**Background**

Frozen-food warehouses move pallets between the freezer, its door and the loading bay all day, and few people want to drive in that cold. Our customers ask for a driverless forklift truck that works in the cold store. A member of staff on foot must be able to take it over. We build warehouse trucks, mainly by cutting and welding plate. We expect to sell 200 of these a year. That volume does not pay for press dies, and a small crew with an overhead crane assembles each truck.

**Goals**

- Lift 1,500 kg, with its centre 500 mm from the back of the load, to 3 m.
- Raise the rated load to full height within 30 s.
- Travel at 1.2 m/s when laden.
- Work an 8-hour shift on 24 V and charge without staff.
- Carry 800 x 1,200 mm and 1,000 x 1,200 mm pallets, including those with closed bottom boards, and pick them up from the floor.
- Stop for people in its path, in both directions of travel.

**Constraints**

- Pass a freezer door with 2,600 mm of clear height, with the forks lowered.
- At most 1,300 mm wide and 2,850 mm long, forks included.
- At most 2,800 kg without load, for the store's insulated floor.
- Air at -25 °C, with repeated trips into the damp loading bay. Floors are level.
- Forks and attachments from customers' other trucks must fit: ISO 2328, class 2B.
- Stop functions to ISO 13849-1, category 3.
- Factory cost of at most €32,000, bought units included.

# The design

**A load that hangs ahead of the wheels**

The pallets decide the layout. Closed bottom boards keep wheeled legs out from under the forks. Legs on either side of a 1,200 mm pallet, at 162 mm each, would make the truck over 1,500 mm wide, and 1,300 is allowed. So I balance the load with mass behind the front wheels.

Those load wheels stand beside the mast. Two stops on the carriage hold the pallet 40 mm ahead of the fork shanks, so a wide pallet that sits square on them stays 5 mm clear of the tyres. The load's centre is then 595 mm ahead of the axle, and its moment is 1,500 x 0.595 = 893 kg·m.

The mass limit asks for ballast far back. Four 40 mm steel slabs, 673 kg together, stand 680 mm behind the axle. Another 310 kg lies beside the drive wheel, about 990 mm behind it. I cut both from plate: a casting needs a pattern, while plate suits our shop and goes in piece by piece. The 200 kg battery sits between slabs and mast. My tally is about 2,500 kg with its centre 580 mm behind the axle. That gives 1,450 kg·m, 1.6 times the load's moment.

With a 1,000 mm wheelbase, the drive wheel keeps (1,450 - 893) / 1.0 = 557 kg when laden. Each load wheel carries about 1,720 kg, on a tyre rated for 1,900. A load 120 mm off the middle uses that up, so its offset needs a limit. Its axle stands 260 mm ahead of the bulkhead, so the leg's root sees 16.9 kN x 260 mm = 4.4 kNm. Two 15 x 80 mm plates alone take that at 137 MPa, and spacers close them into a box.

**Three metres under a low door**

A single-stage mast needs 2,960 mm of travel plus 400 mm for the carriage's rollers, which is 3,360 mm and too tall. Three stages would fit, but add rails, rollers and chains that the cost aim cannot spare. Two stages close to 1,950 mm. Rams lift the inner mast by 1,480 mm, and two leaf chains double that at the carriage.

The rams must push (2 x 1,681 + 151) x 9.81 = 34.5 kN. One ram in the middle would push on the crown 240 mm from each chain and bend it hard. Two, right behind the rails, cut that lever to 112 mm. With 40 mm bores they need 13.7 MPa at rest. The pump stops at 17 MPa and the relief valve opens at 18. Each 35 mm rod, taken as pinned over its 1,508 mm of free length, buckles at 67 kN. At relief it carries 22.6 kN.

The carriage's rollers are 330 mm apart, and the load hangs 710 mm ahead of the chains: 14.7 kN x 710 / 330 / 2 = 15.8 kN on each roller, before the carriage's own weight. I buy 70.1 mm mast rollers and run them in 71 mm tracks. Each outer rail is a sawn channel. Each inner rail has two lips butt-welded to its back, and their track is milled after welding and straightening, because welding pulls it out of true.

The forks are 100 x 40 mm 42CrMo4, bent, then hardened with their hooks on. Each shank sees 7.36 kN x 560 mm = 4.1 kNm, or 155 MPa. They hang on an ISO 2328 carriage and latch at 150, 225 or 300 mm from the middle. The 225 notch enters the narrow end of an 800 mm pallet.

The pallet stops stand 80 mm ahead of the carriage plate, just where an attachment that spans the carriage has to lie. So the stops, their load sensor and its cable eye share a base plate, which four M12 screws hold to the carriage, and they come off in one piece. A notch in the middle of the upper lip takes the attachment's locating lug.

**One wheel that drives, steers and stops**

Two driven wheels could steer by their difference in speed, but need a second motor, gearbox and controller. The cost aim decides for one steered drive wheel.

Rolling resistance of 2% on 39.2 kN asks for 785 N x 0.115 m = 90 Nm. The 2.5 kW motor gives 8.2 Nm, and about 180 Nm at the wheel through 24:1. At 2,900 rpm that is 1.45 m/s.

Steering is hardest when the truck stands empty, with 14.2 kN on this wheel. At a friction of 0.8 and a mean scrub arm of 20 mm it takes 227 Nm. A 400 W servo through 50:1 and a 104:20 gear pair gives 280 Nm, and 560 at peak. A bought slewing ring carries the wheel's load into a milled drive plate. The gear pair is hobbed from 42CrMo4.

**People, frost and moving cables**

Two safety scanners at the rear corners and a 100 mm foam bumper guard travel with the drive end first. The forks and pallet hide the other direction, so forks first I hold the truck to 0.3 m/s. The same limit applies under hand control and with the forks above 1.1 m. Every stop has two channels. Each has one relay for a torque-off input of both motor controllers and one in the brake's feed.

The navigation lidar stands at 2,340 mm, above the lowered mast. A control box hangs below it on a bent-tube gantry, and a tiller at the rear lets a person walk with the truck.

Dew is as bad as cold. The chassis board sits in a closed ABS housing that I estimate loses 0.5 W/K, so a 30 W mat can hold it well above the store's air. That housing is injection-moulded, and I expect its mould to cost less than printing 200 a year. The large covers are vacuum-formed, and the tiller's head is laser-sintered.

The lift hose runs through the middle bulkhead and a cut-out in the slabs. A cross hose joins the rams, with a burst valve at each. The carriage's cable runs over a pulley beside the left sheave, and a spring takes up its slack.

**Order of building**

Chassis, mast frames, carriage, pallet stops, box and gantry are cut or sawn, welded and painted. The load wheels go in first. The mast is assembled apart, with rams, inner mast and carriage in place, then hung on two pins in the front bulkhead and bolted. Slabs, rear ballast, controller panel and power pack follow, and the drive unit is lowered in on its plate. Then come battery, forks, bumper, gantry, tiller and covers. For service the rear cover's halves come off sideways with the tiller in place, and the battery lifts out once the deck lid is off.

**Against the brief**

- Payload: the balance is met at 500 mm, 893 against 1,450 kg·m. Weld fatigue at the legs, fork hooks and mast has to be worked out before release. A 1,200 mm deep pallet has its centre at 600, so I allow it about 1,280 kg (1,500 x 595 / 695).
- Lift: 3,015 mm to the top of the blades without load. That leaves 15 mm for the bending of forks and mast, so 3 m with the rated load is to be tested. That bending has to be worked out first, and the stroke lengthened if needed.
- Lift time: 2,960 / 110 = 27 s by calculation, to be tested with cold oil.
- Speed: met drive end first, 1.45 m/s. Missed forks first, at 0.3 m/s. The weak brake speaks against more, so I ask the buyer: is that enough for the last metres to a pallet?
- Shift: to be tested. 24 V x 280 Ah over 8 hours allows 840 W on average. The truck's average draw has yet to be added up. Charging without staff isn't shown: the contacts are on the left side, but their dock isn't designed yet.
- Pallets: met for pick-up from the floor, as the blades lower to 55 mm, with 15 mm beneath them. Raised a little, they also enter above closed bottom boards, usually 22 mm thick. A wide pallet that sits only 0.6° askew uses up the 5 mm to the tyres, so the stops must move forward before that is tested.
- Stopping for people: to be tested drive end first, missed forks first, where no scanner looks. Before release two more safety scanners must stand on the legs and look ahead beneath a raised load, tilted down over the tyres so that they also find someone lying on the floor; their height, tilt, fields and cost have to be worked out, and the model doesn't have them yet.
- Door and size: met, at 2,340 high, 1,180 wide and 2,580 long, or about 2,710 with the tiller folded down.
- Mass: met on paper, at about 2,500 kg. It is to be weighed.
- Cold and damp: to be tested, above all the motor controllers, which have no heater of their own. They need their maker's word on cold and dew, or a heated housing.
- ISO 2328 class 2B: met for forks, with 407 mm over the carriage and 16 mm lips. Met for attachments that span the carriage once the pallet stops, the pallet camera and the forks' two end screws are unscrewed, which leaves the plate's face bare. The truck then finds no pallet by itself, so it works under hand control. No oil line runs to the carriage, so an attachment that needs oil fits but can't work. Whether the buyer has any is still to be asked. An attachment's own weight and depth count toward the 893 kg·m, so each needs its own load limit.
- Category 3: to be tested. The stops have two channels, and their relays are read back. Both end in one spring brake, so unless its failure can be excluded a second brake must be added.
- Cost: not costed. Quotes and shop hours must still be set against the €32,000. The single drive unit, two-stage mast and plate ballast serve it.

The weak spot is braking. Only the drive wheel brakes, and laden it carries 5.5 of 39.2 kN. Forks first on a cold floor I expect about 5% of g, which is a second reason to creep. From 1.45 m/s the same 5% would take 1.45² / (2 x 0.49) = 2.1 m, so before release the rear scanners' fields must outreach the longest stop measured on a frosted floor, or the speed must come down. From 0.3 m/s it still takes 92 mm, but the bumper yields only 55 mm after it trips, so it needs deeper foam. At full height the laden truck would tip forward on a slope of an estimated 8%, so it belongs on level floors.

design.py (build123d, millimetres) builds the pieces and their assembly, and ends with product, the parts list, where each made piece names the folder of its shop programs. Part 1 of 5:

FILE: design.py
"""Driverless counterbalanced cold-store stacker: 1,500 kg at 500 mm, 3 m lift. X toward the fork tips, Y to the left."""
import functools
import math

from build123d import *


# Body
HALF_W, SIDE_T, EDGE_R, LEDGE_W = 420, 8, 20, 65
INSIDE = HALF_W - SIDE_T
NOSE_X, SEAM_X, TAIL_X, CORNER_R = -60, -930, -1175, 120
BELLY, SKIRT_TOP, DECK_Z, DECK_SLOPE = 40, 270, 885, 3.2
FLOOR_T, WALL_T = 20, 20
FLOOR_Z = BELLY + FLOOR_T
FRONT_WALL_X, FRONT_WALL_TOP, MID_WALL_X, MID_WALL_TOP = -210, 890, -710, 840  # rear faces of the bulkheads
COVER_T, COVER_GAP, COVER_KNEE, COVER_SWEEP, COVER_DRAFT = 5, 2, 400, 1400, 3
COVER_SCREW_Y, COVER_SCREW_Z, TAB_SCREWS = 120, 295, [(-25, s * (HALF_W - LEDGE_W - 15)) for s in (-1, 1)]
LID_X, LID_L, LID_W, LID_H, LID_T, LID_SCREW = -565, 724, 790, 24, 3, (300, 378)
RUB_X, RUB_Z, RUB_L, RUB_PITCH = -572, 75, 710, 300
SLAB_T, SLABS, SLAB_HALF, SLAB_TOP, SLAB_BOLTS = 40, 4, 350, 840, [(y, z) for y in (-150, 150) for z in (150, 420)]
TAIL_T, TAIL_STACK, TAIL_BACK, TAIL_BOLTS, WELD_ROOM = 100, 4, -1125, [(-1095, 300), (-750, 300)], 10  # weights beside the drive wheel
BATTERY, BATTERY_LUG = (245, 520, 660), (200, 745)
HOSE_Z, MAST_CABLE_HOLE = 260, (-310, 858)
KEY_SWITCH = (-885, 680)  # on the left side
CHARGE_X, CHARGE_Z, CHARGE_PITCH, CHARGE_BLOCK, CHARGE_SCREW, CHARGE_WINDOW = -380, 165, 70, (170, 100, 15), (74, 39), (120, 56)

# Bumper and scanners
TRAY_X, TRAY_HALF, TRAY_END, TRAY_Z, TRAY_T, TRAY_R = -1285, 490, -1030, 85, 25, 25
TRAY_FLAT, TRAY_SWEEP, TRAY_KNEE_R = 300, 13, 100  # the tray's ends are swept forward to the scanners
EDGE_DEEP, EDGE_Z, EDGE_H = 100, 50, 45  # the foam bumper has its full depth at the rear, round the corners and along the sides
TRAY_LUG_X, TRAY_LUG_Y = (-1205, -1245), (-160, 160)
CORNER = (TAIL_X + CORNER_R, HALF_W - CORNER_R)
SCANNER_OUT, SCANNER_SCREW, ROOF_Z = 205, 25, 262
SCANNER_X, SCANNER_Y = round(CORNER[0] - SCANNER_OUT / math.sqrt(2)), round(CORNER[1] + SCANNER_OUT / math.sqrt(2))
SKIRT_HOLES = [(-280, 125), (280, 125), (-250, 105)]

# Load wheels
AXLE_X, AXLE_D, LOAD_WHEEL_D, LOAD_WHEEL_W, HUB_D = 70, 25, 180, 125, 130
LEG_T, LEG_TOP, SHIM_T, DOUBLER_T = 15, 120, 3, 10
LEG_GAP = LOAD_WHEEL_W + 2 * SHIM_T + 0.6
AXLE_Z, WHEEL_Y, LEG_Y = LOAD_WHEEL_D / 2, HALF_W + LEG_T + LEG_GAP / 2, HALF_W + 2 * LEG_T + LEG_GAP
WHEEL_BEARING = (25, 62, 17)  # 6305

# Drive and steering
DRIVE_X, DRIVE_WHEEL_D, DRIVE_WHEEL_W, RIM_D, WHEEL_PCD = -930, 230, 75, 170, 80
HELICAL_RATIO, BEVEL_RATIO, LAY_Y, TYRE_PRESS = 4, 6, 96, 0.08  # the tyres' bands are sold 0.3 under size (DIN 7845) and are drawn stretched
GEAR_Z, GEAR_W, MODULE, RING_TEETH, PINION_TEETH, BACKLASH = 320, 25, 2.5, 104, 20, 0.15
PINION_R, STEER_ANGLES = MODULE * (RING_TEETH + PINION_TEETH) / 2, (-120, -60)
SLEW_INNER_PCD, SLEW_OUTER_PCD, MOTOR_PCD, MOTOR_PILOT, STEER_PILOT, STEER_SCREW = 160, 245, 200, 110, 60, 32
DRIVE_PLATE_Z, DRIVE_PLATE_T, DRIVE_PLATE = 390, 25, (390, 440)
SLEW_D, SLEW_H = 280, 48
SLEW_SEAT = (198, SLEW_D + 0.1, GEAR_Z + GEAR_W + SLEW_H - DRIVE_PLATE_Z)  # centres the slewing ring on the motor's pilot
DRIVE_TOP = DRIVE_PLATE_Z + DRIVE_PLATE_T
BEARER_Y, BEARER_SCREWS, WEB_Y = 205, [(x, y) for x in (-160, 0, 160) for y in (-200, 200)], 210
PUMP_X, PUMP_Y, PUMP_Z, PUMP_SCREW, TANK_H = -922, -320, FLOOR_Z + 2 * TAIL_T, (140, 45), 205
FEED_Z = PUMP_Z + TANK_H + 70  # the lift hose leaves the valve block in line with its hole in the bulkhead
PANEL_Z, PANEL, PANEL_T, PANEL_SCREW = 645, (790, 380), 8, (383, 160)

# Mast; LIFTED is how far the inner mast stands out
STROKE, LIFTED, MAST_FOOT, MAST_TOP = 1480, 145, 45, 1950
RAIL_D, RAIL_W, RAIL_T, LIP_W = 101, 45, 15, 30
INNER_X, OUTER_X, INNER_Y, OUTER_Y = -27, -45, 335, 384  # middles and backs of the channels
INNER_BACK, OUTER_TOP, TOP_ROLLER_Z, FOOT_ROLLER_Z = INNER_X - RAIL_D / 2, 1870, 1925, 80
CHEEK_T, TIE_T, TIE_H, TIE_Z, TOP_TIE_Z, TOP_TIE_H = 15, 20, 120, (105, 720), 1740, 65
TIE_X = FRONT_WALL_X + WALL_T + TIE_T  # front faces of the ties
TIE_MITRE = 25  # the lower tie's ends clear the fillet welds of the leg doublers
BLOCK_SCREWS = [(-76, TOP_ROLLER_Z + dz) for dz in (-35, 7)]  # grade 10.9, on faces left bare of paint
BLOCK_DOWELS, DOWEL_D = [(-54, TOP_ROLLER_Z - 11), (-16, TOP_ROLLER_Z - 35)], 12  # they carry the top roller's 16.8 kN into the cheek
TOP_CHEEK_SCREWS, CHEEK_SCREWS = [(OUTER_X, z) for z in (1840, 1860)], [(OUTER_X + u, 58 + v) for u in (-22, 6) for v in (-14, 14)]
ROLLER, ROLLER_GAP, SHEAVE_BEARING = (30, 70.1, 28), 3, (25, 62.5, 20)  # 16.6 kN a roller at full load and lift, 800 MPa on its track
RIDE = (RAIL_D - 2 * RAIL_T - ROLLER[1]) / 2  # each roller rides on the flange that the load presses it to
CROWN_Z, CROWN_T, INNER_TIE_Z, INNER_TIE_H = 1905, 25, 235, 100
STOP_T, OVERRUN = 12, 12  # the carriage meets its stops this far above full lift, its rollers still wholly in their tracks
CYL_X, CYL_Y, CYL_Z, BORE, BARREL_D, ROD_D = -127, 352, 225, 40, 50, 35
BASE_H, PISTON_H, COLLAR_H, COLLAR_LEAD, GUIDE_Z, GUIDE = 60, 50, 45, 20, 18, (1.5, 9.7)
PISTON_Z = CYL_Z + BASE_H + 5
GLAND_Z = PISTON_Z + PISTON_H + STROKE
MAST_BOLTS = [(y, z) for y in (-CYL_Y, CYL_Y) for z in (30, 90)]  # on the middle tie
FOOT_BOLTS, MAST_PINS, MAST_PIN_D = [(y, 45) for y in (-240, -120, 120, 240)], [(-CYL_Y, 45), (CYL_Y, 45)], 20  # on the lower tie
SHEAVE_X, SHEAVE_Z, SHEAVE_R, CHAIN_Y, HANGER_Y = -90, 1872, 45, 240, 270
PULLEY_Y, PULLEY_R, LUG_Y, ANCHOR_Z = 195, 55, 210, 1740
TAKE_UP = 30  # at each end of a chain: 3% of wear
KEEPER_Y, PULLEY_D, KEEPER_GAP, KEEPER_T = CHAIN_Y - 16, 2 * PULLEY_R + 15, 2, 4
HEIGHT_SENSOR, WIRE_SPOT, MAST_SWITCHES, CAM_TOP = (-132, -80), (-115, -65), [(140, 760), (60, 1772)], 775
MESH_X, MESH_Z, MESH_TOP, MESH_PITCH, MESH_UPRIGHTS, CLIP_Y = -194.5, 900, 1865, (80, 20), 9, (40, 120, 280)
UPRIGHT_D, WIRE_D, EDGE_WIRE_D, SET_DOWN = 4, 3, 6, 0.5

# Carriage (ISO 2328 class 2B: 407 over the bars, 152 above the fork's underside) and forks
FORK_X, FORK_Y, FORK_L, FORK_W, FORK_T, FORK_H, HEEL_R, TAPER_L, TIP_T = 125, 300, 1070, 100, 40, 570, 30, 530, 12
FORK_Z = 55 + 2 * LIFTED
TAPER = math.degrees(math.atan((FORK_T - TIP_T) / TAPER_L))
GROOVE_W, GROOVE_DEEP, GROOVE_IN, GROOVE_TOP, GROOVE_END = 6, 6, FORK_T / 2, 300, (860, -11)  # sensor cable's way, along the neutral axis of one flank
GROOVE_WAY = [(-GROOVE_IN, GROOVE_TOP), (-GROOVE_IN, -GROOVE_IN), (FORK_L - TAPER_L, -GROOVE_IN), GROOVE_END, (GROOVE_END[0] + 70, GROOVE_END[1] - 20)]
FORK_HOLES, TIP_R, POD_BACK = [(-GROOVE_IN, 320), (520, -29)], 35, 72
PALLET_STOP, PALLET_STOP_T, PALLET_STOP_Y = 40, 15, 65  # ahead of the shanks, so that a wide pallet clears the load wheels; between the forks at their narrowest
CARRIAGE_H, CARRIAGE_HALF, CARRIAGE_T, BAR_T, BAR_H = 407, 400, 20, 20, 80
LIP_T, LIP_H, LIP_FLANK, NOTCH, NOTCH_Y = 16, 13, 20, (16, 13, 4), (FORK_Y - 150, FORK_Y - 75, FORK_Y)  # ISO 2328 class 2 lips and latch notches
END_STOPS = [(y, 163) for y in (-382, 382)]  # screws that keep the forks on the carriage
HOOK_PLAY = (0.5, 1, 2.5)  # before the plate, behind its lips, and under it
CARRIAGE_X, CARRIAGE_Z = FORK_X - FORK_T - HOOK_PLAY[0] - CARRIAGE_T, FORK_Z - FORK_T + 152
CARRIAGE_ROLLER_Z, CARRIAGE_SIDE_Y, CARRIAGE_LUG_Z = (FORK_Z + 25, FORK_Z + 355), 266, FORK_Z + 155
PALLET_CAMERA_Z, NODE_Z = 225, 205  # above the carriage's lower edge
LOAD_SWITCH_X, LOAD_SWITCH_Z, STOP_WEB_T = FORK_X - 15, FORK_Z + 11, 10  # it looks at the edge of the 22 thick board that lies on the blades
STOP_BASE_H, STOP_BASE_T, STOP_SCREWS = 90, 12, [(y, z) for y in (-45, 45) for z in (22, 68)]  # the pallet stops come off for attachments that span the carriage

# Gantry
TUBE = (50, 30, 3, 5)  # along, across, wall, corner
GANTRY_Y, FOOT_X, POST_X, FOOT_Z, CRANK_Z, CRANK, CRANK_R = HALF_W + TUBE[1] / 2, -875, -745, 746, 1010, 42, 100
CRANK_TOP = CRANK_Z + (POST_X - FOOT_X) / math.tan(math.radians(CRANK))
SPLICE_Z, HOOP_Z, KNEE = 1845, 1960, 55
TUBE_SCREW, FOOT_SCREW_Z, BOX_SCREW_Z, SPLICE_SCREW = 13, (770, 800, 830, 860), (1323, 1451, 1579), 25
TUBE_ENTRY_Z, BOX_ENTRY_Z, ENTRY_D = 888, (1387, 1660), 22
BOX_BACK, BOX_FRONT, BOX_Z, BOX_H, BOX_T, BOX_END_T = -895, -720, 1512, 438, 2, 6
BOX_PLATE_T, GASKET_T = 6, 3  # the foam is squeezed to BOX_T
FRAME_X = BOX_BACK + 2 * BOX_T
BOX_DEEP = BOX_FRONT - FRAME_X - BOX_END_T
DOOR_SCREWS = [(u, v) for u in (-405, -135, 135, 405) for v in (-205, 205)] + [(-405, 0), (405, 0)]
BOX_PLATE_X, BOX_PLATE, BOX_PLATE_SCREW = -736, (740, 370), (355, 170)
STATUS_LAMP, STOP_BUTTON, DISPLAY_V = (-840, 1688), (-827, 1347), 80
TOP_LAMPS = [(x, s * y) for s in (-1, 1) for x, y in ((-835, 385), (-764, 326))]
AERIAL, SONARS, SOUNDER = (-770, 385), [(-755, -335), (-755, 335)], (-790, 140)
SONAR_SPLAY = 10  # they look aft, the way the truck travels, between the tiller and the gantry's legs

# Sensor head
HEAD_X, HEAD_PLATE, HEAD_PLATE_T, HEAD_SCREW, PEDESTAL = -735, 130, 12, 50, 50
HEAD_Z = HOOP_Z + TUBE[1] / 2
PLATFORM_Z, PLATFORM, PEDESTAL_HOLE_Z = 2170, (110, 120, 10), 2110
HOOD_TOP, HOOD_HALF, HOOD_FOOT = 2294, 215, 105
SIDE_CAMERA, SIDE_CAMERA_TILT = (160, 2240), 43
VISOR_TOP, VISOR_L, VISOR_W, SPOT_BACK, SPOT_DOWN = 2166, 230, 74, 180, 36
STRUT_X, STRUT = -875, 40
COWL_Z, COWL_L, COWL_TILT = 2232, 45, 30

# Tiller
TILLER_X, TILLER_Z, TILLER_SWING, ARM, ARM_TAIL, ARM_L, ARM_WEB = -1140, 820, 80, (40, 40, 4), 20, 300, 24
SPRING_FOOT, SPRING_TOP = (-22, -14), 120
SHELL_Z, GRIP_Z, GRIP_TOP, GRIP_HALF, GRIP_D, HEAD_SCREW_Z = 140, 238, 350, 220, 32, (160, 215, 255, 285)
TILLER_POST_X, TILLER_POST_TOP, TILLER_BASE_T = -1075, 760, 10
SWIVEL_OUT, SWIVEL_Z, SWIVEL_H, SWIVEL_SWING, SPINDLE_D, BUSH = 30, 668, 70, 55, 30, (34, 42, 20, 2)  # the wheel follows to 90 degrees; bush: seat, flange, length, wall
SWIVEL_X, TILLER_SCREWS = TILLER_POST_X - 20 - SWIVEL_OUT, [(y, SWIVEL_Z + z) for y in (-28, 28) for z in (11, SWIVEL_H - 11)]
POST_FOOT_SCREWS = [(x, y) for x in (-178, -135) for y in (-56, 56)]

PITCH = {3: 0.5, 4: 0.7, 5: 0.8, 6: 1, 8: 1.25, 10: 1.5, 12: 1.75, 16: 2, 20: 2.5}
UP, DOWN, FORE, AFT, LEFT, RIGHT = (0, 0, 1), (0, 0, -1), (1, 0, 0), (-1, 0, 0), (0, 1, 0), (0, -1, 0)
SIDES = (-1, 1)
ON_BASE = (Align.CENTER, Align.CENTER, Align.MIN)
S235, S355, DC01, C45, CRMO = "mild steel S235", "structural steel S355", "steel DC01", "steel C45", "alloy steel 42CrMo4"
ALU_SHEET, POM = "aluminium 5052-H32", "acetal (POM)"
RED, DARK, GREY, PLASTIC, OILED, PLATED = "#c8372d paint", "#26282d paint", "#45484e paint", "black plastic", "blackened steel", "zinc steel"
PIECES, PLACED = {}, {}


def piece(**entry):
    def listed(make):
        make = functools.cache(make)
        make.title = make.__name__[5:].replace("_", " ").capitalize()
        PIECES[make.title] = entry if "bought" in entry else {"folder": make.__name__[5:], **entry}
        return make
    return listed


def made(material, finish, **words):
    return piece(material=material, finish=finish, **words)


def bought(name, finish=None, grams=None, **words):
    return piece(bought=name, **({"finish": finish, "grams": grams} if finish else {}), **words)


def thread(d, a, b, male=False, pitch=None):
    return {"male": male, "d": d, "pitch": pitch or PITCH[d], "from": list(a), "to": list(b)}


def threads(d, spots, z0, z1, **words):
    return [thread(d, (*spot, z0), (*spot, z1), **words) for spot in spots]


def tap_drill(d, pitch=None):
    return round(d - (pitch or PITCH[d]) + 0.01, 1)


def at(x=0, y=0, z=0, way=UP, turn=0):
    """A place whose z points this way; on upright faces its y points up."""
    across = FORE if abs(way[2]) == 1 else (-way[1], way[0], 0)
    return Location(Plane((x, y, z), x_dir=across, z_dir=way)) * Rot(0, 0, turn)


def pair(y, t):
    """Places of two upright plates t thick, y from the middle."""
    return [at(0, -y, 0, RIGHT), at(0, y + t, 0, RIGHT)]


def polar(r, angle):
    return r * math.cos(math.radians(angle)), r * math.sin(math.radians(angle))


def circle_of(pcd, count, first=0):
    return [polar(pcd / 2, first + 360 * k / count) for k in range(count)]


def corners(x, y, about=(0, 0)):
    return sorted({(about[0] + a * x, about[1] + b * y) for a in SIDES for b in SIDES})


def deck_z(x):
    return DECK_Z + (NOSE_X - x) * math.tan(math.radians(DECK_SLOPE))


def outline(*points):
    """A sketch through (x, y) or (x, y, radius)."""
    with BuildSketch() as sketch:
        Polygon(*[p[:2] for p in points], align=None)
        for x, y, r in (p for p in points if len(p) == 3):
            fillet(sketch.vertices().sort_by_distance((x, y, 0))[0], r)
    return sketch.sketch


def mirrored(*points):
    return [*points, *[(-p[0], *p[1:]) for p in points[::-1]]]


def u_section(width, leg, t, r):
    """A folded or rolled U that stands on z = 0, in the XZ plane."""
    return Plane.XZ * outline(*mirrored((width / 2, 0, r + t), (width / 2, leg), (width / 2 - t, leg), (width / 2 - t, t, r)))


def channel(w, h, t):
    return outline(*mirrored((w / 2, 0), (w / 2, h), (w / 2 - t, h), (w / 2 - t, t)))


def box_tube(w, h, t, r):
    with BuildSketch() as sketch:
        RectangleRounded(w, h, r)
        RectangleRounded(w - 2 * t, h - 2 * t, r - t, mode=Mode.SUBTRACT)
    return sketch.sketch


def gear(teeth):
    """Involute teeth of 20 degrees, one on +X."""
    pitch_r = MODULE * teeth / 2
    base_r, root_r, tip_r = pitch_r * math.cos(math.radians(20)), pitch_r - 1.25 * MODULE, pitch_r + MODULE

    def involute(r):
        return math.tan(math.acos(base_r / r)) - math.acos(base_r / r)

    radii = (max(base_r, root_r), pitch_r, tip_r)
    half = [math.degrees((math.pi * MODULE / 2 - BACKLASH) / 2 / pitch_r + involute(pitch_r) - involute(r)) for r in radii]
    with BuildSketch() as sketch:
        with BuildLine():
            for a in (360 * k / teeth for k in range(teeth)):
                for s in SIDES:
                    ThreePointArc(*[polar(r, a + s * h) for r, h in zip(radii, half)])
                    if root_r < base_r:
                        Line(polar(root_r, a + s * half[0]), polar(base_r, a + s * half[0]))
                Line(polar(tip_r, a - half[2]), polar(tip_r, a + half[2]))
                Line(polar(root_r, a + half[0]), polar(root_r, a + 360 / teeth - half[0]))
        make_face()
    return sketch.sketch


# Features, added to the part that is being built

def plate(t, *points, mode=Mode.ADD):
    extrude(outline(*points), t, dir=UP, mode=mode)


def turned(*points, place=Location(), mode=Mode.ADD):
    """A profile of (diameter, z), revolved about z."""
    revolve(place * (Plane.XZ * outline(*[(d / 2, *rest) for d, *rest in points])), Axis.Z.located(place), mode=mode)


def block(w, h, z0, z1, spot=(0, 0), r=0, place=Location(), mode=Mode.ADD):
    with BuildSketch(Plane(place * Pos(*spot, z0)), mode=Mode.PRIVATE) as sketch:
        RectangleRounded(w, h, r) if r else Rectangle(w, h)
    extrude(sketch.sketch, z1 - z0, mode=mode)


def boss(d, z0, z1, spots=((0, 0),), place=Location(), mode=Mode.ADD):
    with Locations(*[place * Pos(*spot, z0) for spot in spots]):
        Cylinder(d / 2, z1 - z0, align=ON_BASE, mode=mode)


def holes(d, spots=((0, 0),), place=Location(), reach=700):
    boss(d, -reach, reach, spots, place, Mode.SUBTRACT)


def blind_taps(d, depth, spots=((0, 0),), place=Location(), pitch=None):
    """Tapped holes that go down from z = 0 of the place."""
    core, floor = tap_drill(d, pitch), depth + 3 * (pitch or PITCH[d])
    for spot in spots:
        turned((0, 0), (d, 0), (d, -depth), (core, -depth), (core, -floor), (0, -floor - 0.3 * core), place=place * Pos(*spot), mode=Mode.SUBTRACT)


def hexagon(across, z0, z1, mode=Mode.ADD):
    extrude(Pos(0, 0, z0) * outline(*circle_of(across / math.cos(math.pi / 6), 6)), z1 - z0, dir=UP, mode=mode)


def ring(bore, outside, width):
    with BuildPart() as part:
        boss(outside, 0, width)
        holes(bore, reach=width)
    return part.part


# Chassis

def side_plate():
    foot = EDGE_R + 5
    drop = foot / math.cos(math.radians(DECK_SLOPE))
    rear, front = (SEAM_X, deck_z(SEAM_X) - drop), (NOSE_X, DECK_Z - drop)
    edge, length = Pos(*rear) * Rot(0, 0, -DECK_SLOPE), math.dist(rear, front)
    with BuildPart() as part:
        plate(SIDE_T, (SEAM_X, BELLY), (FRONT_WALL_X - 0.3, BELLY), (FRONT_WALL_X - 0.3, LEG_TOP + 0.3), (FRONT_WALL_X + WALL_T + 0.3, LEG_TOP + 0.3),
              (FRONT_WALL_X + WALL_T + 0.3, BELLY), (NOSE_X, BELLY), front, rear)
        ledge = outline((0, 0), (foot, 0, EDGE_R), (foot, LEDGE_W), (foot - SIDE_T, LEDGE_W), (foot - SIDE_T, SIDE_T, EDGE_R - SIDE_T), (0, SIDE_T))
        extrude(edge * (Plane.YZ * ledge), length, dir=(*polar(1, -DECK_SLOPE), 0))
        block(270, 100, 32, LEDGE_W, (length, 0), place=edge, mode=Mode.SUBTRACT)  # room for the mast
        holes(8, [(FOOT_X + s * TUBE_SCREW, z) for s in SIDES for z in FOOT_SCREW_Z])
        holes(ENTRY_D, [(FOOT_X, TUBE_ENTRY_Z)])
        holes(8, [(RUB_X + k * RUB_PITCH, RUB_Z) for k in (-1, 0, 1)])
        holes(6, corners(LID_SCREW[0], 0), Pos(LID_X, deck_z(LID_X), HALF_W - LID_SCREW[1]) * Rot(0, 0, -DECK_SLOPE) * Rot(90, 0, 0), 15)
    return part.part


@made(S355, RED)
def make_right_side():
    with BuildPart() as part:
        mirror(side_plate(), Plane.YZ)
    return part.part


@made(S355, RED)
def make_left_side():
    with BuildPart() as part:
        add(side_plate())
        block(*CHARGE_WINDOW, 0, SIDE_T, (CHARGE_X, CHARGE_Z), 10, mode=Mode.SUBTRACT)  # charging studs' window
        holes(6, corners(*CHARGE_SCREW, (CHARGE_X, CHARGE_Z)))
        holes(22.5, [KEY_SWITCH])
    return part.part


@made(S355, RED)
def make_floor_plate():
    rear, r = TAIL_X + SIDE_T, CORNER_R - SIDE_T + 1
    with BuildPart() as part:
        plate(FLOOR_T, (FRONT_WALL_X, -INSIDE), (FRONT_WALL_X, INSIDE), (rear, INSIDE, r), (rear, -INSIDE, r))
        holes(380, [(DRIVE_X, 0)])
        holes(20, [(x, s * y) for x, y in TAIL_BOLTS for s in SIDES])
    return part.part


@made(S355, DARK)
def make_front_bulkhead():
    with BuildPart() as part:
        plate(WALL_T, *mirrored((LEG_Y, BELLY), (LEG_Y, LEG_TOP), (INSIDE, LEG_TOP), (INSIDE, 865), (350, 865), (350, FRONT_WALL_TOP)))
        holes(17.5, MAST_BOLTS, Pos(0, TIE_Z[1]))
        holes(16, FOOT_BOLTS, Pos(0, TIE_Z[0]))
        holes(MAST_PIN_D, MAST_PINS, Pos(0, TIE_Z[0]))
        holes(40, [(-CYL_Y, HOSE_Z)])
        holes(30, [MAST_CABLE_HOLE])
        holes(10, corners(BATTERY_LUG[0], 0, (0, BATTERY_LUG[1])))
    return part.part


@made(C45, PLATED)
def make_mast_pin():  # the mast is hung on two of these before it is bolted, and they carry its weight and load
    d = MAST_PIN_D + 0.05
    with BuildPart() as part:
        turned((0, 0), (d - 2, 0), (d, 2), (d, WALL_T + TIE_T), (d - 8, WALL_T + TIE_T + 10), (0, WALL_T + TIE_T + 10))
    return part.part


@made(S355, RED)
def make_middle_bulkhead():
    with BuildPart() as part:
        plate(WALL_T, *mirrored((INSIDE, FLOOR_Z), (INSIDE, MID_WALL_TOP)))
        holes(20, SLAB_BOLTS)
        holes(40, [(-CYL_Y, FEED_Z)])
        holes(8, corners(*PANEL_SCREW, (0, PANEL_Z)))
    return part.part


@made(S235, RED)
def make_rear_skirt():
    with BuildPart() as part:
        extrude(Pos(0, BELLY) * u_section(2 * HALF_W, SEAM_X - TAIL_X, SIDE_T, CORNER_R - SIDE_T), SKIRT_TOP - BELLY, dir=LEFT)
        holes(16, SKIRT_HOLES)
    return part.part


@made(S355, RED)
def make_drive_web():
    with BuildPart() as part:
        plate(15, (TAIL_X + SIDE_T, FLOOR_Z), (MID_WALL_X, FLOOR_Z), (MID_WALL_X, DRIVE_PLATE_Z - 25), (TAIL_X + 40, DRIVE_PLATE_Z - 25), (TAIL_X + SIDE_T, SKIRT_TOP))
        block(240, 150, 0, 15, (DRIVE_X, 200), 50, mode=Mode.SUBTRACT)
    return part.part


@made(S355, RED)
def make_drive_bearer():
    with BuildPart() as part:
        block(45, 25, -DRIVE_PLATE[0] / 2, MID_WALL_X - DRIVE_X)
        holes(12, [(y - BEARER_Y, x) for x, y in BEARER_SCREWS if y > 0], at(way=RIGHT))
    return part.part


@made(S355, RED)
def make_leg_plate():
    rear, nose, top = FRONT_WALL_X + WALL_T, AXLE_X + 95, AXLE_Z + 78
    with BuildPart() as part:
        plate(LEG_T, (rear, BELLY), (nose - 35, BELLY, 30), (nose, AXLE_Z, 50), (nose - 40, top, 55), (AXLE_X - 50, top, 50), (AXLE_X - 110, LEG_TOP, 60), (rear, LEG_TOP))
        holes(AXLE_D, [(AXLE_X, AXLE_Z)])
    return part.part


@made(S355, RED)
def make_leg_spacer():
    with BuildPart() as part:
        block(150, LEG_GAP, 0, 15)
    return part.part


@made(S355, DARK)
def make_leg_brace():  # ties the two legs together under the mast
    with BuildPart() as part:
        plate(15, (FRONT_WALL_X + WALL_T, -INSIDE), (NOSE_X, -INSIDE), (NOSE_X, INSIDE), (FRONT_WALL_X + WALL_T, INSIDE))
        block(RAIL_D + 10, 2 * OUTER_Y + 10, 0, 15, (OUTER_X, 0), 5, mode=Mode.SUBTRACT)  # room for the rails' feet
    return part.part


@made(S355, DARK)
def make_leg_doubler():  # leads the leg's moment into the bulkhead and the side
    with BuildPart() as part:
        plate(DOUBLER_T, (FRONT_WALL_X + WALL_T, BELLY + 15), (NOSE_X, BELLY + 15), (NOSE_X, 220), (FRONT_WALL_X + 50, 420), (FRONT_WALL_X + WALL_T, 420))
    return part.part


@made(S235, RED)
def make_battery_stop():
    with BuildPart() as part:
        block(15, 30, -50, 50, (0, 15))
    return part.part


COVER_TOP = Pos(SEAM_X, 0, deck_z(SEAM_X)) * Rot(0, -COVER_DRAFT, 0)


@made(S235, RED)
def make_deck_tab():
    with BuildPart() as part:
        block(70, 30, 0, 6, (20, 0), 3)
        holes(6)
    return part.part


@made(S235, RED)
def make_cover_tab():
    with BuildPart() as part:
        plate(6, *mirrored((20, 0), (20, 42, 10)))
        holes(6, [(0, COVER_SCREW_Z - SKIRT_TOP)])
    return part.part


@made(S355, RED)
def make_bumper_lug():
    with BuildPart() as part:
        block(60, 20, 0, 90)
        holes(10, [(0, TAIL_X - x) for x in TRAY_LUG_X], at(way=RIGHT))
    return part.part


@made(S235, RED)
def make_scanner_roof():
    with BuildPart() as part:
        plate(5, (60, -45), (SCANNER_OUT + 45, -45, 40), (SCANNER_OUT + 45, 45, 40), (60, 45))
        holes(2 * CORNER_R + 0.4)
    return part.part


@made(S235, RED)
def make_scanner_gusset():
    with BuildPart() as part:
        plate(8, (CORNER_R, 165), (CORNER_R + 38, 165, 8), (CORNER_R + 38, ROOF_Z), (CORNER_R, ROOF_Z))
    return part.part


@made(S235, DARK)
def make_counterweight():
    with BuildPart() as part:
        plate(SLAB_T, *mirrored((SLAB_HALF, FLOOR_Z), (SLAB_HALF, SLAB_TOP, 30)))
        block(70, 100, 0, SLAB_T, (-CYL_Y, FEED_Z - 15), 25, mode=Mode.SUBTRACT)  # the lift hose's way
        holes(22, SLAB_BOLTS)
        holes(80, [(0, SLAB_TOP - 100)])  # for the crane's sling
    return part.part


@made(S235, DARK)
def make_tail_weight():
    front, inner, outer = MID_WALL_X - WELD_ROOM, WEB_Y + 15 + WELD_ROOM, INSIDE - WELD_ROOM
    with BuildPart() as part:
        plate(TAIL_T, (TAIL_BACK, inner), (front, inner), (front, outer), (TAIL_BACK, outer, 70))
        holes(22, TAIL_BOLTS)
    return part.part


@made(S235, DARK)
def make_pump_bed():  # the tail weight that the power pack stands on
    with BuildPart() as part:
        mirror(make_tail_weight(), Plane.XZ)
        blind_taps(10, 18, corners(*PUMP_SCREW, (PUMP_X, PUMP_Y)), Pos(0, 0, TAIL_T))
    return part.part


def cover_body(inset):
    """The rear cover's form, run on past its trimmed edges."""
    front, slope = SEAM_X + 15 + inset, math.tan(math.radians(COVER_DRAFT))
    top = deck_z(SEAM_X) - inset
    brow = top - 140 * slope
    brow_x = TAIL_X + COVER_SWEEP - math.sqrt((COVER_SWEEP - inset) ** 2 - (brow - COVER_KNEE) ** 2)
    with BuildPart() as part:
        with BuildSketch(Plane.XZ):
            with BuildLine():
                Polyline((brow_x, brow), (front, top + (front - SEAM_X) * (top - brow) / (SEAM_X - brow_x)), (front, SKIRT_TOP - 50 + inset), (TAIL_X + inset, SKIRT_TOP - 25 + inset), (TAIL_X + inset, COVER_KNEE))
                TangentArc((TAIL_X + inset, COVER_KNEE), (brow_x, brow), tangent=(0, 1))
            make_face()
        extrude(amount=500, both=True)
        wide, narrow = HALF_W - inset + 30 * slope, HALF_W - inset - 300 * slope
        plate(1000, (SEAM_X + 30, -wide), (SEAM_X + 30, wide), (SEAM_X - 300, narrow), (SEAM_X - 300, -narrow), mode=Mode.INTERSECT)
        fillet([e for e in part.edges() if e.center().X < brow_x - 10 and abs(e.center().Y) > 300], CORNER_R - inset)
        fillet([e for e in part.faces().sort_by(Axis.Z)[-1].edges() if e.center().X < SEAM_X], EDGE_R - inset)
    return part.part


TILLER_WINDOW = (130, 645, 845, 10)  # width, from, to, corner


STAY_TILT, STAY_Y, STAY_D = 7, 26, 16
STAY_SEAT = Pos(TAIL_X + COVER_SWEEP, 0, COVER_KNEE) * Rot(0, STAY_TILT, 0) * at(-COVER_SWEEP, way=AFT)
STAY_L = round((TILLER_POST_X - 20 - STAY_SEAT.position.X) / math.cos(math.radians(STAY_TILT)) - COVER_T, 2)


def cover_half(side):
    """The halves come off sideways, with the tiller in place."""
    w, z0, z1, r = TILLER_WINDOW
    with BuildPart() as part:
        add(cover_body(0))
        add(cover_body(COVER_T), mode=Mode.SUBTRACT)
        block(600, 500, SKIRT_TOP + COVER_GAP, 1000, (SEAM_X - COVER_GAP - 300, side * (250 + COVER_GAP / 2)), mode=Mode.INTERSECT)
        block(w, z1 - z0, 0, 150, (0, (z0 + z1) / 2), r, at(TAIL_X, way=FORE), Mode.SUBTRACT)
        holes(8, corners(COVER_SCREW_Y, 0), at(TAIL_X, 0, COVER_SCREW_Z, AFT), 10)
        holes(8, corners(STAY_Y, 0), STAY_SEAT, 10)
        holes(8, TAB_SCREWS, COVER_TOP, 10)
    return part.part


@made("ABS", "#c8372d plastic")
def make_right_cover():
    return cover_half(-1)


@made("ABS", "#c8372d plastic")
def make_left_cover():
    return cover_half(1)


@made(S235, DARK)
def make_cover_stay():
    with BuildPart() as part:
        boss(STAY_D, -STAY_L - 5, 0)
        block(40, 40, -20, 0, place=Pos(0, 0, -STAY_L) * Rot(STAY_TILT, 0, 0), mode=Mode.SUBTRACT)
        blind_taps(6, 14)
    return part.part


def lid_body(inset):
    """The lid's raised crown on its flat rim."""
    def level(z):
        less = z * math.tan(math.radians(35)) + inset / math.cos(math.radians(35))
        return Pos(0, 0, z) * outline(*mirrored((LID_L / 2 - 20 - less, less + 35 - LID_W / 2, 70 - less), (LID_L / 2 - 20 - less, LID_W / 2 - 35 - less, 70 - less)))

    with BuildPart() as part:
        loft([level(LID_T - inset), level(LID_H - inset)])
        block(LID_L + 60, LID_W + 60, -20 - inset, LID_T - inset)
        fillet(part.edges().group_by(Axis.Z)[-1], 20 - inset)
        fillet(part.faces().filter_by(Plane.XY).sort_by(Axis.Z)[1].inner_wires()[0].edges(), 8 + inset)
    return part.part


@made("ABS", "#3a3d42 plastic")
def make_deck_lid():
    with BuildPart() as part:
        add(lid_body(0))
        add(lid_body(LID_T), mode=Mode.SUBTRACT)
        block(LID_L, LID_W, -1, LID_H + 1, mode=Mode.INTERSECT)
        holes(7, corners(*LID_SCREW))
    return part.part


@made("rubber EPDM", "black rubber")
def make_rub_rail():
    with BuildPart() as part:
        block(RUB_L, 56, 0, 12, (0, -5), 8)
        holes(FOOT_SLEEVE[1] - 0.5, [(k * RUB_PITCH, 0) for k in (-1, 0, 1)])
    return part.part


@made(S235, PLATED)
def make_rail_sleeve():  # the screw tightens on this and not on the rubber
    return ring(*FOOT_SLEEVE, 12)


def tray_rim(out):
    """The left knee and corner of the tray's rim, moved outward."""
    knee, side = TRAY_FLAT + out * math.tan(math.radians(TRAY_SWEEP / 2)), TRAY_HALF + out
    return [(TRAY_X - out, knee, TRAY_KNEE_R + out), (TRAY_X - out + (side - knee) * math.tan(math.radians(TRAY_SWEEP)), side, TRAY_R + out)]


@made(S235, DARK)
def make_bumper_tray():
    half = [*tray_rim(0), (TRAY_END + 15, TRAY_HALF, 40), (SEAM_X - 5, HALF_W + 27), (SEAM_X - 5, HALF_W + 2), (TAIL_X - 2, HALF_W + 2, CORNER_R + 2)]
    with BuildPart() as part:
        plate(TRAY_T, *half, *[(x, -y, *r) for x, y, *r in half[::-1]])
        holes(11, [(x, y) for x in TRAY_LUG_X for y in TRAY_LUG_Y])
        holes(6.6, [spot for s in SIDES for spot in corners(SCANNER_SCREW, 0, (SCANNER_X, s * SCANNER_Y))])
    return part.part


EDGE_LEAD = (TRAY_X, SKIRT_HOLES[2][0], EDGE_H - 5)


@bought("foam safety bumper 100 x 45, U-shaped, trips at 15 with 55 of overtravel, 8k2, -40 C", "black rubber", 2600, material="foam")
def make_safety_edge():
    def u_shape(out):
        half = [*tray_rim(out), (TRAY_END, TRAY_HALF + out)]
        return *half, *[(x, -y, *r) for x, y, *r in half[::-1]]

    with BuildPart() as part:
        plate(EDGE_H, *u_shape(EDGE_DEEP))
        fillet(part.edges().filter_by(Axis.Z).group_by(Axis.X)[-1], 35)
        fillet(part.edges().filter_by(Plane.XY), 12)
        plate(EDGE_H, *u_shape(0), mode=Mode.SUBTRACT)
    return part.part


@made(POM, PLASTIC)
def make_charging_block():
    with BuildPart() as part:
        block(*CHARGE_BLOCK[:2], 0, CHARGE_BLOCK[2], r=10)
        holes(6.6, corners(*CHARGE_SCREW))
        holes(10.5, corners(CHARGE_PITCH / 2, 0))
        boss(50.4, CHARGE_BLOCK[2] - 4, CHARGE_BLOCK[2], corners(CHARGE_PITCH / 2, 0), mode=Mode.SUBTRACT)
    return part.part


@made(POM, PLASTIC)
def make_charging_spacer():  # lines the window and holds the live lugs 7 off the steel
    with BuildPart() as part:
        block(CHARGE_WINDOW[0] - 2, CHARGE_WINDOW[1] - 2, 0, CHARGE_BLOCK[2], r=9)
        holes(10.5, corners(CHARGE_PITCH / 2, 0))
    return part.part


@made("brass C360", "brass", threads=[thread(10, (0, 0, -8), (0, 0, -52), True)])
def make_charging_contact():
    with BuildPart() as part:
        turned((0, -52), (8, -52), (10, -51), (10, 0), (50, 0), (50, 6), (46, 8), (0, 8))
    return part.part


BRIDGE_H, BRIDGE_T = 14, 5


@made(S235, DARK)
def make_tie_bridge():  # weld-on eye for cable ties
    with BuildPart() as part:
        plate(BRIDGE_T, *mirrored((10, 0), (10, BRIDGE_H, 3)))
        block(9, 5, 0, BRIDGE_T, (0, 7), 1, mode=Mode.SUBTRACT)
    return part.part


# Load wheels

@made("cast iron", DARK)
def make_wheel_hub():
    seat, deep, w, d = WHEEL_BEARING[1] - 0.02, WHEEL_BEARING[2], LOAD_WHEEL_W, HUB_D + TYRE_PRESS  # seats N7
    with BuildPart() as part:
        turned((seat + 1, 0), (d - 2, 0), (d, 1), (d, w - 1), (d - 2, w), (seat + 1, w), (seat, w - 0.5), (seat, w - deep), (54, w - deep), (54, deep), (seat, deep), (seat, 0.5))
    return part.part


BAND_T, LOAD_TYRE, DRIVE_TYRE = 5, "press-on polyurethane tyre 180 x 125 x 130, 1,900 kg at 6 km/h, cold grade", "press-on polyurethane tyre 230 x 75 x 170, siped, cold grade"


def tyre(d, w, bore, sipes=0):
    with BuildPart() as part:
        turned((bore + 2 * BAND_T, 0), (d, 0, 6), (d, w, 6), (bore + 2 * BAND_T, w))
        if sipes:
            with PolarLocations(d / 2, sipes, 180 / sipes):
                Box(10, 2, w, align=ON_BASE, mode=Mode.SUBTRACT)
    return part.part


@bought(LOAD_TYRE, DARK, 2060, material="steel")
def make_load_band():
    return ring(HUB_D, HUB_D + 2 * BAND_T, LOAD_WHEEL_W)


@bought(LOAD_TYRE, "#d8c7b0 plastic", 1520, material="TPU")
def make_load_tyre():
    return tyre(LOAD_WHEEL_D, LOAD_WHEEL_W, HUB_D)


@bought("ball bearing 6305-2RS, 25 x 62 x 17, low-temperature grease", "steel", 70)
def make_wheel_bearing_inner():
    return ring(WHEEL_BEARING[0], 37, WHEEL_BEARING[2])


@bought("ball bearing 6305-2RS, 25 x 62 x 17, low-temperature grease", "steel", 160)
def make_wheel_bearing_outer():
    return ring(37, *WHEEL_BEARING[1:])


AXLE_L, AXLE_SEAT_D = 2 * LEG_T + LEG_GAP - 1, round(AXLE_D - 0.02, 2)


@made(CRMO, OILED)
def make_wheel_axle():
    d = AXLE_SEAT_D
    with BuildPart() as part:
        turned((0, -4), (30, -4), (32, -3), (32, 0), (d, 0), (d, AXLE_L - 1), (d - 2, AXLE_L), (0, AXLE_L))
        blind_taps(10, 20, place=Pos(0, 0, AXLE_L))
    return part.part


@made(C45, OILED)
def make_bearing_spacer():
    return ring(25.3, 34, LOAD_WHEEL_W - 2 * WHEEL_BEARING[2])


@made(S355, PLATED)
def make_wheel_shim():
    return ring(25.5, 35, SHIM_T)


@made(S235, PLATED)
def make_end_washer():
    return ring(11, 34, 4)


# Drive and steering

STEER_PLACES = [Rot(0, 0, angle) * Pos(PINION_R, 0) for angle in STEER_ANGLES]  # gearmotor, angle encoder


def drive_blank():
    with BuildPart() as part:
        block(*DRIVE_PLATE, 0, DRIVE_PLATE_T, r=20)
        holes(MOTOR_PILOT)
        holes(10, circle_of(MOTOR_PCD, 4, 45) + POST_FOOT_SCREWS)
        holes(13.5, circle_of(SLEW_OUTER_PCD, 6, 30) + BEARER_SCREWS)
        for place in STEER_PLACES:
            holes(STEER_PILOT, place=place)
            holes(6, corners(STEER_SCREW, STEER_SCREW), place)
    return part.part


@made(S355, DARK)
def make_drive_plate():
    inner, outer, deep = SLEW_SEAT
    with BuildPart() as part:
        add(drive_blank())
        turned((inner, 0), (outer, 0), (outer, deep), (inner, deep), mode=Mode.SUBTRACT)
    return part.part


SLEWING = "four-point slewing ring bearing 120 x 280 x 48, sealed"
RACE = [(200, 5), (200, 12), (212, 18), (200, 24), (200, 30)]


@bought(SLEWING, "steel", 4300)
def make_slewing_inner():
    with BuildPart() as part:
        turned((120, 0), (200, 0), *RACE[1:], (120, 30))
        holes(11, circle_of(SLEW_INNER_PCD, 6))
    return part.part


@bought(SLEWING, "steel", 8600, threads=threads(12, circle_of(SLEW_OUTER_PCD, 6, 30), SLEW_H, SLEW_H - 27))
def make_slewing_outer():
    with BuildPart() as part:
        turned(*[(d + 0.2, z) for d, z in RACE[:-1]], (200.2, SLEW_H), (SLEW_D - 1, SLEW_H), (SLEW_D, SLEW_H - 0.5), (SLEW_D, 5))
        blind_taps(12, 27, circle_of(SLEW_OUTER_PCD, 6, 30), Pos(0, 0, SLEW_H))
    return part.part


RING_HUB = [(92, 0), (90, 1), (90, GEAR_W + 5), (118, GEAR_W + 5), (119.95, GEAR_W + 4), (119.95, GEAR_W)]  # bore, and pilot for the slewing ring


@made(CRMO, OILED)
def make_ring_gear():
    with BuildPart() as part:
        extrude(gear(RING_TEETH), GEAR_W, dir=UP)
        holes(100)
        turned(*RING_HUB, (110, 0))
        holes(11, circle_of(SLEW_INNER_PCD, 6))
    return part.part


PINION_BORE, PINION_W, KEY_W, KEYWAY_TO = 20, 28, 6, 12.8  # DIN 6885 keyway


def pinion():
    with BuildPart() as part:
        extrude(gear(PINION_TEETH), PINION_W, dir=UP)
        holes(PINION_BORE)
        block(KEYWAY_TO, KEY_W, 0, PINION_W, (KEYWAY_TO / 2, 0), mode=Mode.SUBTRACT)
    return part.part


@made(CRMO, OILED)
def make_steering_pinion():
    return pinion()


@made(POM, "white plastic")
def make_encoder_pinion():
    return pinion()


@made(S235, PLATED)
def make_pinion_washer():
    return ring(6.6, 30, 3)


PINION_Z = GEAR_Z - 1.5
SHAFT_THREAD = [thread(6, (0, 0, 0), (0, 0, 16))]


def keyed_shaft():
    with BuildPart() as part:
        turned((0, 0), (19, 0), (19.98, 0.5), (19.98, PINION_W), (25, PINION_W), (25, 90), (34, 90), (34, 98), (0, 98))
        block(6, KEY_W - 0.02, 3, PINION_W - 3, (9.5, 0))
        blind_taps(6, 16, place=at(way=DOWN))
    return part.part


GEARBOX = "helical and spiral bevel drive gearbox 24:1, taper roller bearings, synthetic oil"
GEARBOX_OUTPUT = [(0, -6), (44.95, -6), (44.95, 10), (110, 10), (110, 34), (45, 34), (45, 104), (90, 104), (130, 107), (130, 122), (0, 122)]
GEARBOX_INPUT = [(0, 260), (38, 260), (38, 286), (36, 286), (36, 395), (0, 395)]
GEARBOX_LAY = [(0, 160), (15, 160), (21, 180), (21, 184), (30, 184), (30, 260), (153, 260), (153, 286), (0, 286)]
WHEEL_AXIS = at(0, 0, DRIVE_WHEEL_D / 2, LEFT)


@bought(GEARBOX, DARK, 20000, material="cast iron", threads=threads(10, circle_of(SLEW_INNER_PCD, 6), GEAR_Z, GEAR_Z - 20))
def make_gearbox_housing():
    with BuildPart() as part:
        turned((0, 245), (215, 245, 15), (215, 305), (225, 305), (225, GEAR_Z), (89.95, GEAR_Z), (89.95, GEAR_Z + 10), (0, GEAR_Z + 10))
        block(110, 100, DRIVE_WHEEL_D / 2, 296, (0, LAY_Y), 35)
        turned((0, 44), (150, 44), (150, 140, 12), (100, 152), (0, 152), place=WHEEL_AXIS)
        boss(168, 248, 298, [(0, LAY_Y)])
        boss(22, 30, 62, place=at(0, LAY_Y, 215, FORE))  # oil plug
        turned(*GEARBOX_LAY, place=Pos(0, LAY_Y), mode=Mode.SUBTRACT)
        turned(*GEARBOX_OUTPUT, place=WHEEL_AXIS, mode=Mode.SUBTRACT)
        turned(*GEARBOX_INPUT, mode=Mode.SUBTRACT)
        block(16, 16, 260, 286, (0, 20), mode=Mode.SUBTRACT)
        blind_taps(10, 20, circle_of(SLEW_INNER_PCD, 6), Pos(0, 0, GEAR_Z))
    return part.part


@bought(GEARBOX, "steel", 4200, threads=threads(12, circle_of(WHEEL_PCD, 5), 10, 34))
def make_gearbox_output():
    with BuildPart() as part:
        turned(*GEARBOX_OUTPUT)
        holes(12, circle_of(WHEEL_PCD, 5), reach=40)
    return part.part


@bought(GEARBOX, "steel", 4000)
def make_gearbox_layshaft():  # helical wheel and bevel pinion
    with BuildPart() as part:
        turned(*GEARBOX_LAY)
    return part.part


@bought(GEARBOX, "steel", 1100)
def make_gearbox_input():
    with BuildPart() as part:
        turned(*GEARBOX_INPUT)
        boss(22, 355, 395, mode=Mode.SUBTRACT)
        block(8, 6, 355, 395, (10, 0), mode=Mode.SUBTRACT)
    return part.part


@made(C45, DARK)
def make_drive_rim():
    w, d = DRIVE_WHEEL_W / 2, RIM_D + TYRE_PRESS
    with BuildPart() as part:
        turned((140, -w), (d - 2, -w), (d, 1 - w), (d, w - 1), (d - 2, w), (140, w), (130, 10), (47, 10), (45, 9), (45, -8), (130, -8))
        holes(13.5, circle_of(WHEEL_PCD, 5))
    return part.part


@bought(DRIVE_TYRE, DARK, 1600, material="steel")
def make_drive_band():
    return ring(RIM_D, RIM_D + 2 * BAND_T, DRIVE_WHEEL_W)


@bought(DRIVE_TYRE, "#d8c7b0 plastic", 1400, material="TPU")
def make_drive_tyre():
    return tyre(DRIVE_WHEEL_D, DRIVE_WHEEL_W, RIM_D, 24)



@made(S355, DARK)
def make_outer_channel():
    with BuildPart() as part:
        extrude(channel(RAIL_D, RAIL_W, RAIL_T), OUTER_TOP - MAST_FOOT, dir=UP)
    return part.part

@made(S355, DARK)
def make_mast_cheek():
    with BuildPart() as part:
        plate(CHEEK_T, (TIE_X, 0), (OUTER_X + 30, 0, 20), (OUTER_X + 30, TIE_H, 20), (TIE_X, TIE_H))
        holes(8, CHEEK_SCREWS)
    return part.part


@made(S355, DARK)
def make_top_cheek():
    front, back, shoulder = OUTER_X + RAIL_D / 2, OUTER_X - RAIL_D / 2, TOP_TIE_Z + TOP_TIE_H
    with BuildPart() as part:
        plate(CHEEK_T, (TIE_X, TOP_TIE_Z), (front, TOP_TIE_Z, 10), (front, MAST_TOP, 10), (back, MAST_TOP, 10), (back, shoulder, 15), (TIE_X, shoulder))
        holes(13, BLOCK_SCREWS)
        holes(DOWEL_D, BLOCK_DOWELS)
        holes(8, TOP_CHEEK_SCREWS)
    return part.part


TIE_HALF = OUTER_Y + CHEEK_T
TIE_FACE = Rot(0, 90, 0) * Rot(0, 0, 90)  # on a tie: x up, y toward the right


def tie_spots(spots):
    return [(z, -y) for y, z in spots]


def switch_screws(k, z0):
    y, z = MAST_SWITCHES[k]
    return tie_spots(corners(28 * k, 28 * (1 - k), (y, z - z0)))


def mast_tie(height):
    with BuildPart() as part:
        block(TIE_T, height, -TIE_HALF, TIE_HALF, (-TIE_T / 2, height / 2))
    return part.part


@made(S355, DARK)
def make_lower_tie():
    back = TIE_HALF - TIE_T * math.tan(math.radians(TIE_MITRE))
    with BuildPart() as part:
        extrude(Plane.XZ * outline((0, -TIE_HALF), (0, TIE_HALF), (-TIE_T, back), (-TIE_T, -back)), TIE_H, dir=LEFT)
        holes(17.5, tie_spots(FOOT_BOLTS), TIE_FACE)
        holes(MAST_PIN_D + 0.5, tie_spots(MAST_PINS), TIE_FACE)
    return part.part


@made(S355, DARK)
def make_middle_tie():
    with BuildPart() as part:
        add(mast_tie(TIE_H))
        holes(16, tie_spots(MAST_BOLTS), TIE_FACE)
        holes(5, switch_screws(0, TIE_Z[1]), TIE_FACE)
    return part.part


STAY_SCREWS = corners(0, 18, (TIE_X - TIE_T / 2 - CYL_X, 0))
MESH_Y = [MESH_PITCH[0] * (k - MESH_UPRIGHTS // 2) for k in range(MESH_UPRIGHTS)]
CLIP_Z, CLIP_SPOTS, CLIP_HALF = [MESH_Z + k * MESH_PITCH[1] for k in (0.5, 42.5)], [(s * y, 0) for y in CLIP_Y for s in SIDES], MESH_Y[-1] + 6


@made(S355, DARK)
def make_top_tie():
    with BuildPart() as part:
        add(mast_tie(TOP_TIE_H))
        holes(5, switch_screws(1, TOP_TIE_Z), TIE_FACE)
        holes(6, tie_spots((y, CLIP_Z[1] - TOP_TIE_Z) for y, _ in CLIP_SPOTS), TIE_FACE)
        blind_taps(8, 14, [(-TIE_T / 2, s * CYL_Y + y) for s in SIDES for _, y in STAY_SCREWS], Rot(90, 0, 0))
    return part.part


EYE_Y, EYE = 90, (12, 100, 62, 40)  # bar, span, height, bend


@made(S235, DARK)
def make_lifting_eye():  # carries the bare outer frame, 135 kg, through the paint line
    d, span, height, r = EYE
    with BuildPart() as part:
        with BuildLine(Plane.XZ) as path:
            FilletPolyline((-span / 2, 0), (-span / 2, height), (span / 2, height), (span / 2, 0), radius=r)
        with BuildSketch(Pos(-span / 2, 0)):
            Circle(d / 2)
        sweep(path=path.line)
    return part.part


@made(S355, DARK)
def make_cylinder_shelf():
    with BuildPart() as part:
        block(72, 2 * OUTER_Y, 0, 25, (TIE_X + 36, 0))
        holes(20.5, corners(0, CYL_Y, (CYL_X, 0)))
        holes(5, corners(0, 33, HEIGHT_SENSOR))
    return part.part


@made(S355, DARK)
def make_anchor_lug():
    with BuildPart() as part:
        block(58, 2 * (CHAIN_Y - LUG_Y), 0, 25, (TIE_X + 29, 0))
        holes(17, [(SHEAVE_X - SHEAVE_R, 0)])
    return part.part


@made(S355, DARK)
def make_roller_block():
    with BuildPart() as part:
        block(RAIL_D, MAST_TOP - OUTER_TOP, 0, RAIL_T, (OUTER_X, (MAST_TOP + OUTER_TOP) / 2), 3)
        holes(12, BLOCK_SCREWS)
        holes(DOWEL_D, BLOCK_DOWELS)
        holes(25, [(INNER_X - RIDE, TOP_ROLLER_Z)])
    return part.part


DOWEL_L = CHEEK_T + RAIL_T


@bought(f"hardened dowel pin with pulling thread ISO 8735, {DOWEL_D} m6 x {DOWEL_L}", "steel", 24)
def make_block_dowel():
    d = DOWEL_D + 0.02
    with BuildPart() as part:
        turned((0, -DOWEL_L), (d - 1, -DOWEL_L), (d, 2 - DOWEL_L), (d, -0.5), (d - 1, 0), (0, 0))
        blind_taps(6, 8)
    return part.part


STUB_END = ROLLER_GAP + ROLLER[2]


@made(S355, DARK)
def make_roller_stub():
    seat = ROLLER[0] + 0.01
    with BuildPart() as part:
        turned((12, -10), (23, -10), (24.9, -9), (24.9, 0), (42, 0), (42, ROLLER_GAP), (seat, ROLLER_GAP), (seat, STUB_END - 1), (seat - 1, STUB_END), (12, STUB_END))
    return part.part


@made(POM, "white plastic")
def make_wear_pad():  # takes the mast's side play, and is faced to suit the weldment
    with BuildPart() as part:
        turned((0, -12), (11, -12), (12.06, -11), (12.06, 0), (38, 0), (38, 2.2), (36, 2.8), (0, 2.8))
    return part.part


MAST_ROLLER = "mast roller bearing 30 x 70.1 x 28, full complement, sealed"


@bought(MAST_ROLLER, "steel", 180)
def make_roller_inner():
    return ring(ROLLER[0], 44, ROLLER[2])


@bought(MAST_ROLLER, "steel", 480)
def make_roller_outer():
    return ring(44, *ROLLER[1:])


@bought("welded wire mesh panel, 80 x 20 pitch, 4 and 3 mm wire with 6 mm edges, powder-coated, 646 x 970", DARK, 2850, material="steel")
def make_mesh_guard():
    with BuildPart() as part:
        boss(WIRE_D, MESH_Y[0], MESH_Y[-1], [((UPRIGHT_D + WIRE_D) / 2 - SET_DOWN, z) for z in range(MESH_Z, MESH_TOP, MESH_PITCH[1])], at(way=RIGHT))
        boss(UPRIGHT_D, MESH_Z - 5, MESH_TOP, [(0, y) for y in MESH_Y[1:-1]])
        boss(EDGE_WIRE_D, MESH_Z - 5, MESH_TOP, corners(0, MESH_Y[-1], ((EDGE_WIRE_D - UPRIGHT_D) / 2, 0)))
    return part.part


@made(S235, DARK)
def make_mesh_clip():  # clamps every upright, so that they take a push on the guard in tension
    with BuildPart() as part:
        block(2 * CLIP_HALF, 22, 0, 5, r=4)
        holes(6.6, CLIP_SPOTS)
    return part.part


@made(S235, DARK)
def make_guard_rail():
    with BuildPart() as part:
        block(15, 40, -CLIP_HALF, CLIP_HALF, (7.5, -7))
        holes(6, tie_spots(CLIP_SPOTS), TIE_FACE)
    return part.part


@made(S235, PLATED)
def make_clip_spacer():  # 0.2 short, so that the clip springs onto the wires
    return ring(6.6, 12, TIE_X - TIE_T - MESH_X + UPRIGHT_D / 2 - 0.2)


# Lift cylinders

PORT_FLAT = (28, 3.5)  # height and depth of the face that the adapter seals on
PORT, ADAPTER_L, VENT = at(PORT_FLAT[1] - BARREL_D / 2, 0, HOSE_Z - CYL_Z, AFT), 78, at(-30, 0, -6, AFT)
BRANCH = (40, 0, 26)  # where the cross hose leaves the fittings


@made(S355, DARK)
def make_cylinder_base():
    with BuildPart() as part:
        turned((0, -12), (18, -12), (20, -11), (20, 0), (BARREL_D, 0), (BARREL_D, BASE_H - 3), (BARREL_D - 6, BASE_H), (BORE - 0.2, BASE_H), (BORE - 0.2, BASE_H + 5), (30, BASE_H + 5), (30, BASE_H + 3),
               (16, BASE_H + 3), (16, 24), (0, 19.2))
        block(BARREL_D, PORT_FLAT[0], 0, 10, place=PORT, mode=Mode.SUBTRACT)
        blind_taps(16, 12, place=PORT, pitch=1.5)  # ISO 9974 port M16 x 1.5
    return part.part


@made(S355, DARK)
def make_cylinder_barrel():  # cylinder tube, honed H8 as sold
    return ring(BORE, BARREL_D, GLAND_Z - COLLAR_LEAD - CYL_Z - BASE_H)


@made(S355, DARK, threads=[thread(48, (0, 0, COLLAR_H), (0, 0, 19), pitch=1.5)])
def make_cylinder_collar():  # its cone leads the piston's seal into the barrel; the vent lies above it, where the seal touches nothing
    foot = -COLLAR_LEAD - 10
    with BuildPart() as part:
        turned((BARREL_D + 0.1, foot), (58, foot), (60, foot + 1), (60, COLLAR_H), (48, COLLAR_H), (48, 19), (49, 19), (49, 14), (46.38, 14), (44, 11), (44, 8 - COLLAR_LEAD), (BORE, -COLLAR_LEAD),
               (BARREL_D + 0.1, -COLLAR_LEAD))
        holes(5, place=VENT, reach=10)
    return part.part


@made("cast iron", OILED, threads=[thread(48, (0, 0, 20), (0, 0, COLLAR_H - 4), True, 1.5)])
def make_cylinder_gland():
    top, bore = COLLAR_H + 12, ROD_D + 0.1
    with BuildPart() as part:
        turned((bore, 0), (43, 0), (43.95, 1), (43.95, 4), (39.2, 4), (39.2, 8), (43.95, 8), (43.95, 20), (46, 20), (48, 21), (48, COLLAR_H - 4), (45.6, COLLAR_H - 4), (45.6, COLLAR_H), (58, COLLAR_H),
               (58, top - 1), (56, top), (bore, top), (bore, top - 3), (41, top - 3), (41, top - 9), (bore, top - 9), (bore, 34), (41, 34), (41, 28), (bore, 28))
        for spot in corners(25, 0):  # for the pin spanner
            turned((0, 0), (4, 0), (4, -5), (0, -6.2), place=Pos(*spot, top), mode=Mode.SUBTRACT)
    return part.part


@made("cast iron", "steel", threads=[thread(16, (0, 0, PISTON_H + 24), (0, 0, PISTON_H + 4), True)])
def make_piston():
    d, h, seat, top = BORE - 0.3, PISTON_H, BORE - 2 * GUIDE[0], GUIDE_Z + GUIDE[1]  # the guide ring keeps the iron 0.15 off the bore
    with BuildPart() as part:
        turned((0, 0), (d - 2, 0), (d, 1), (d, 8), (32, 8), (32, 14), (d, 14), (d, GUIDE_Z), (seat, GUIDE_Z), (seat, top), (d, top), (d, h),
               (13, h), (13, h + 4), (16, h + 4), (16, h + 22.5), (13, h + 24), (0, h + 24))
    return part.part
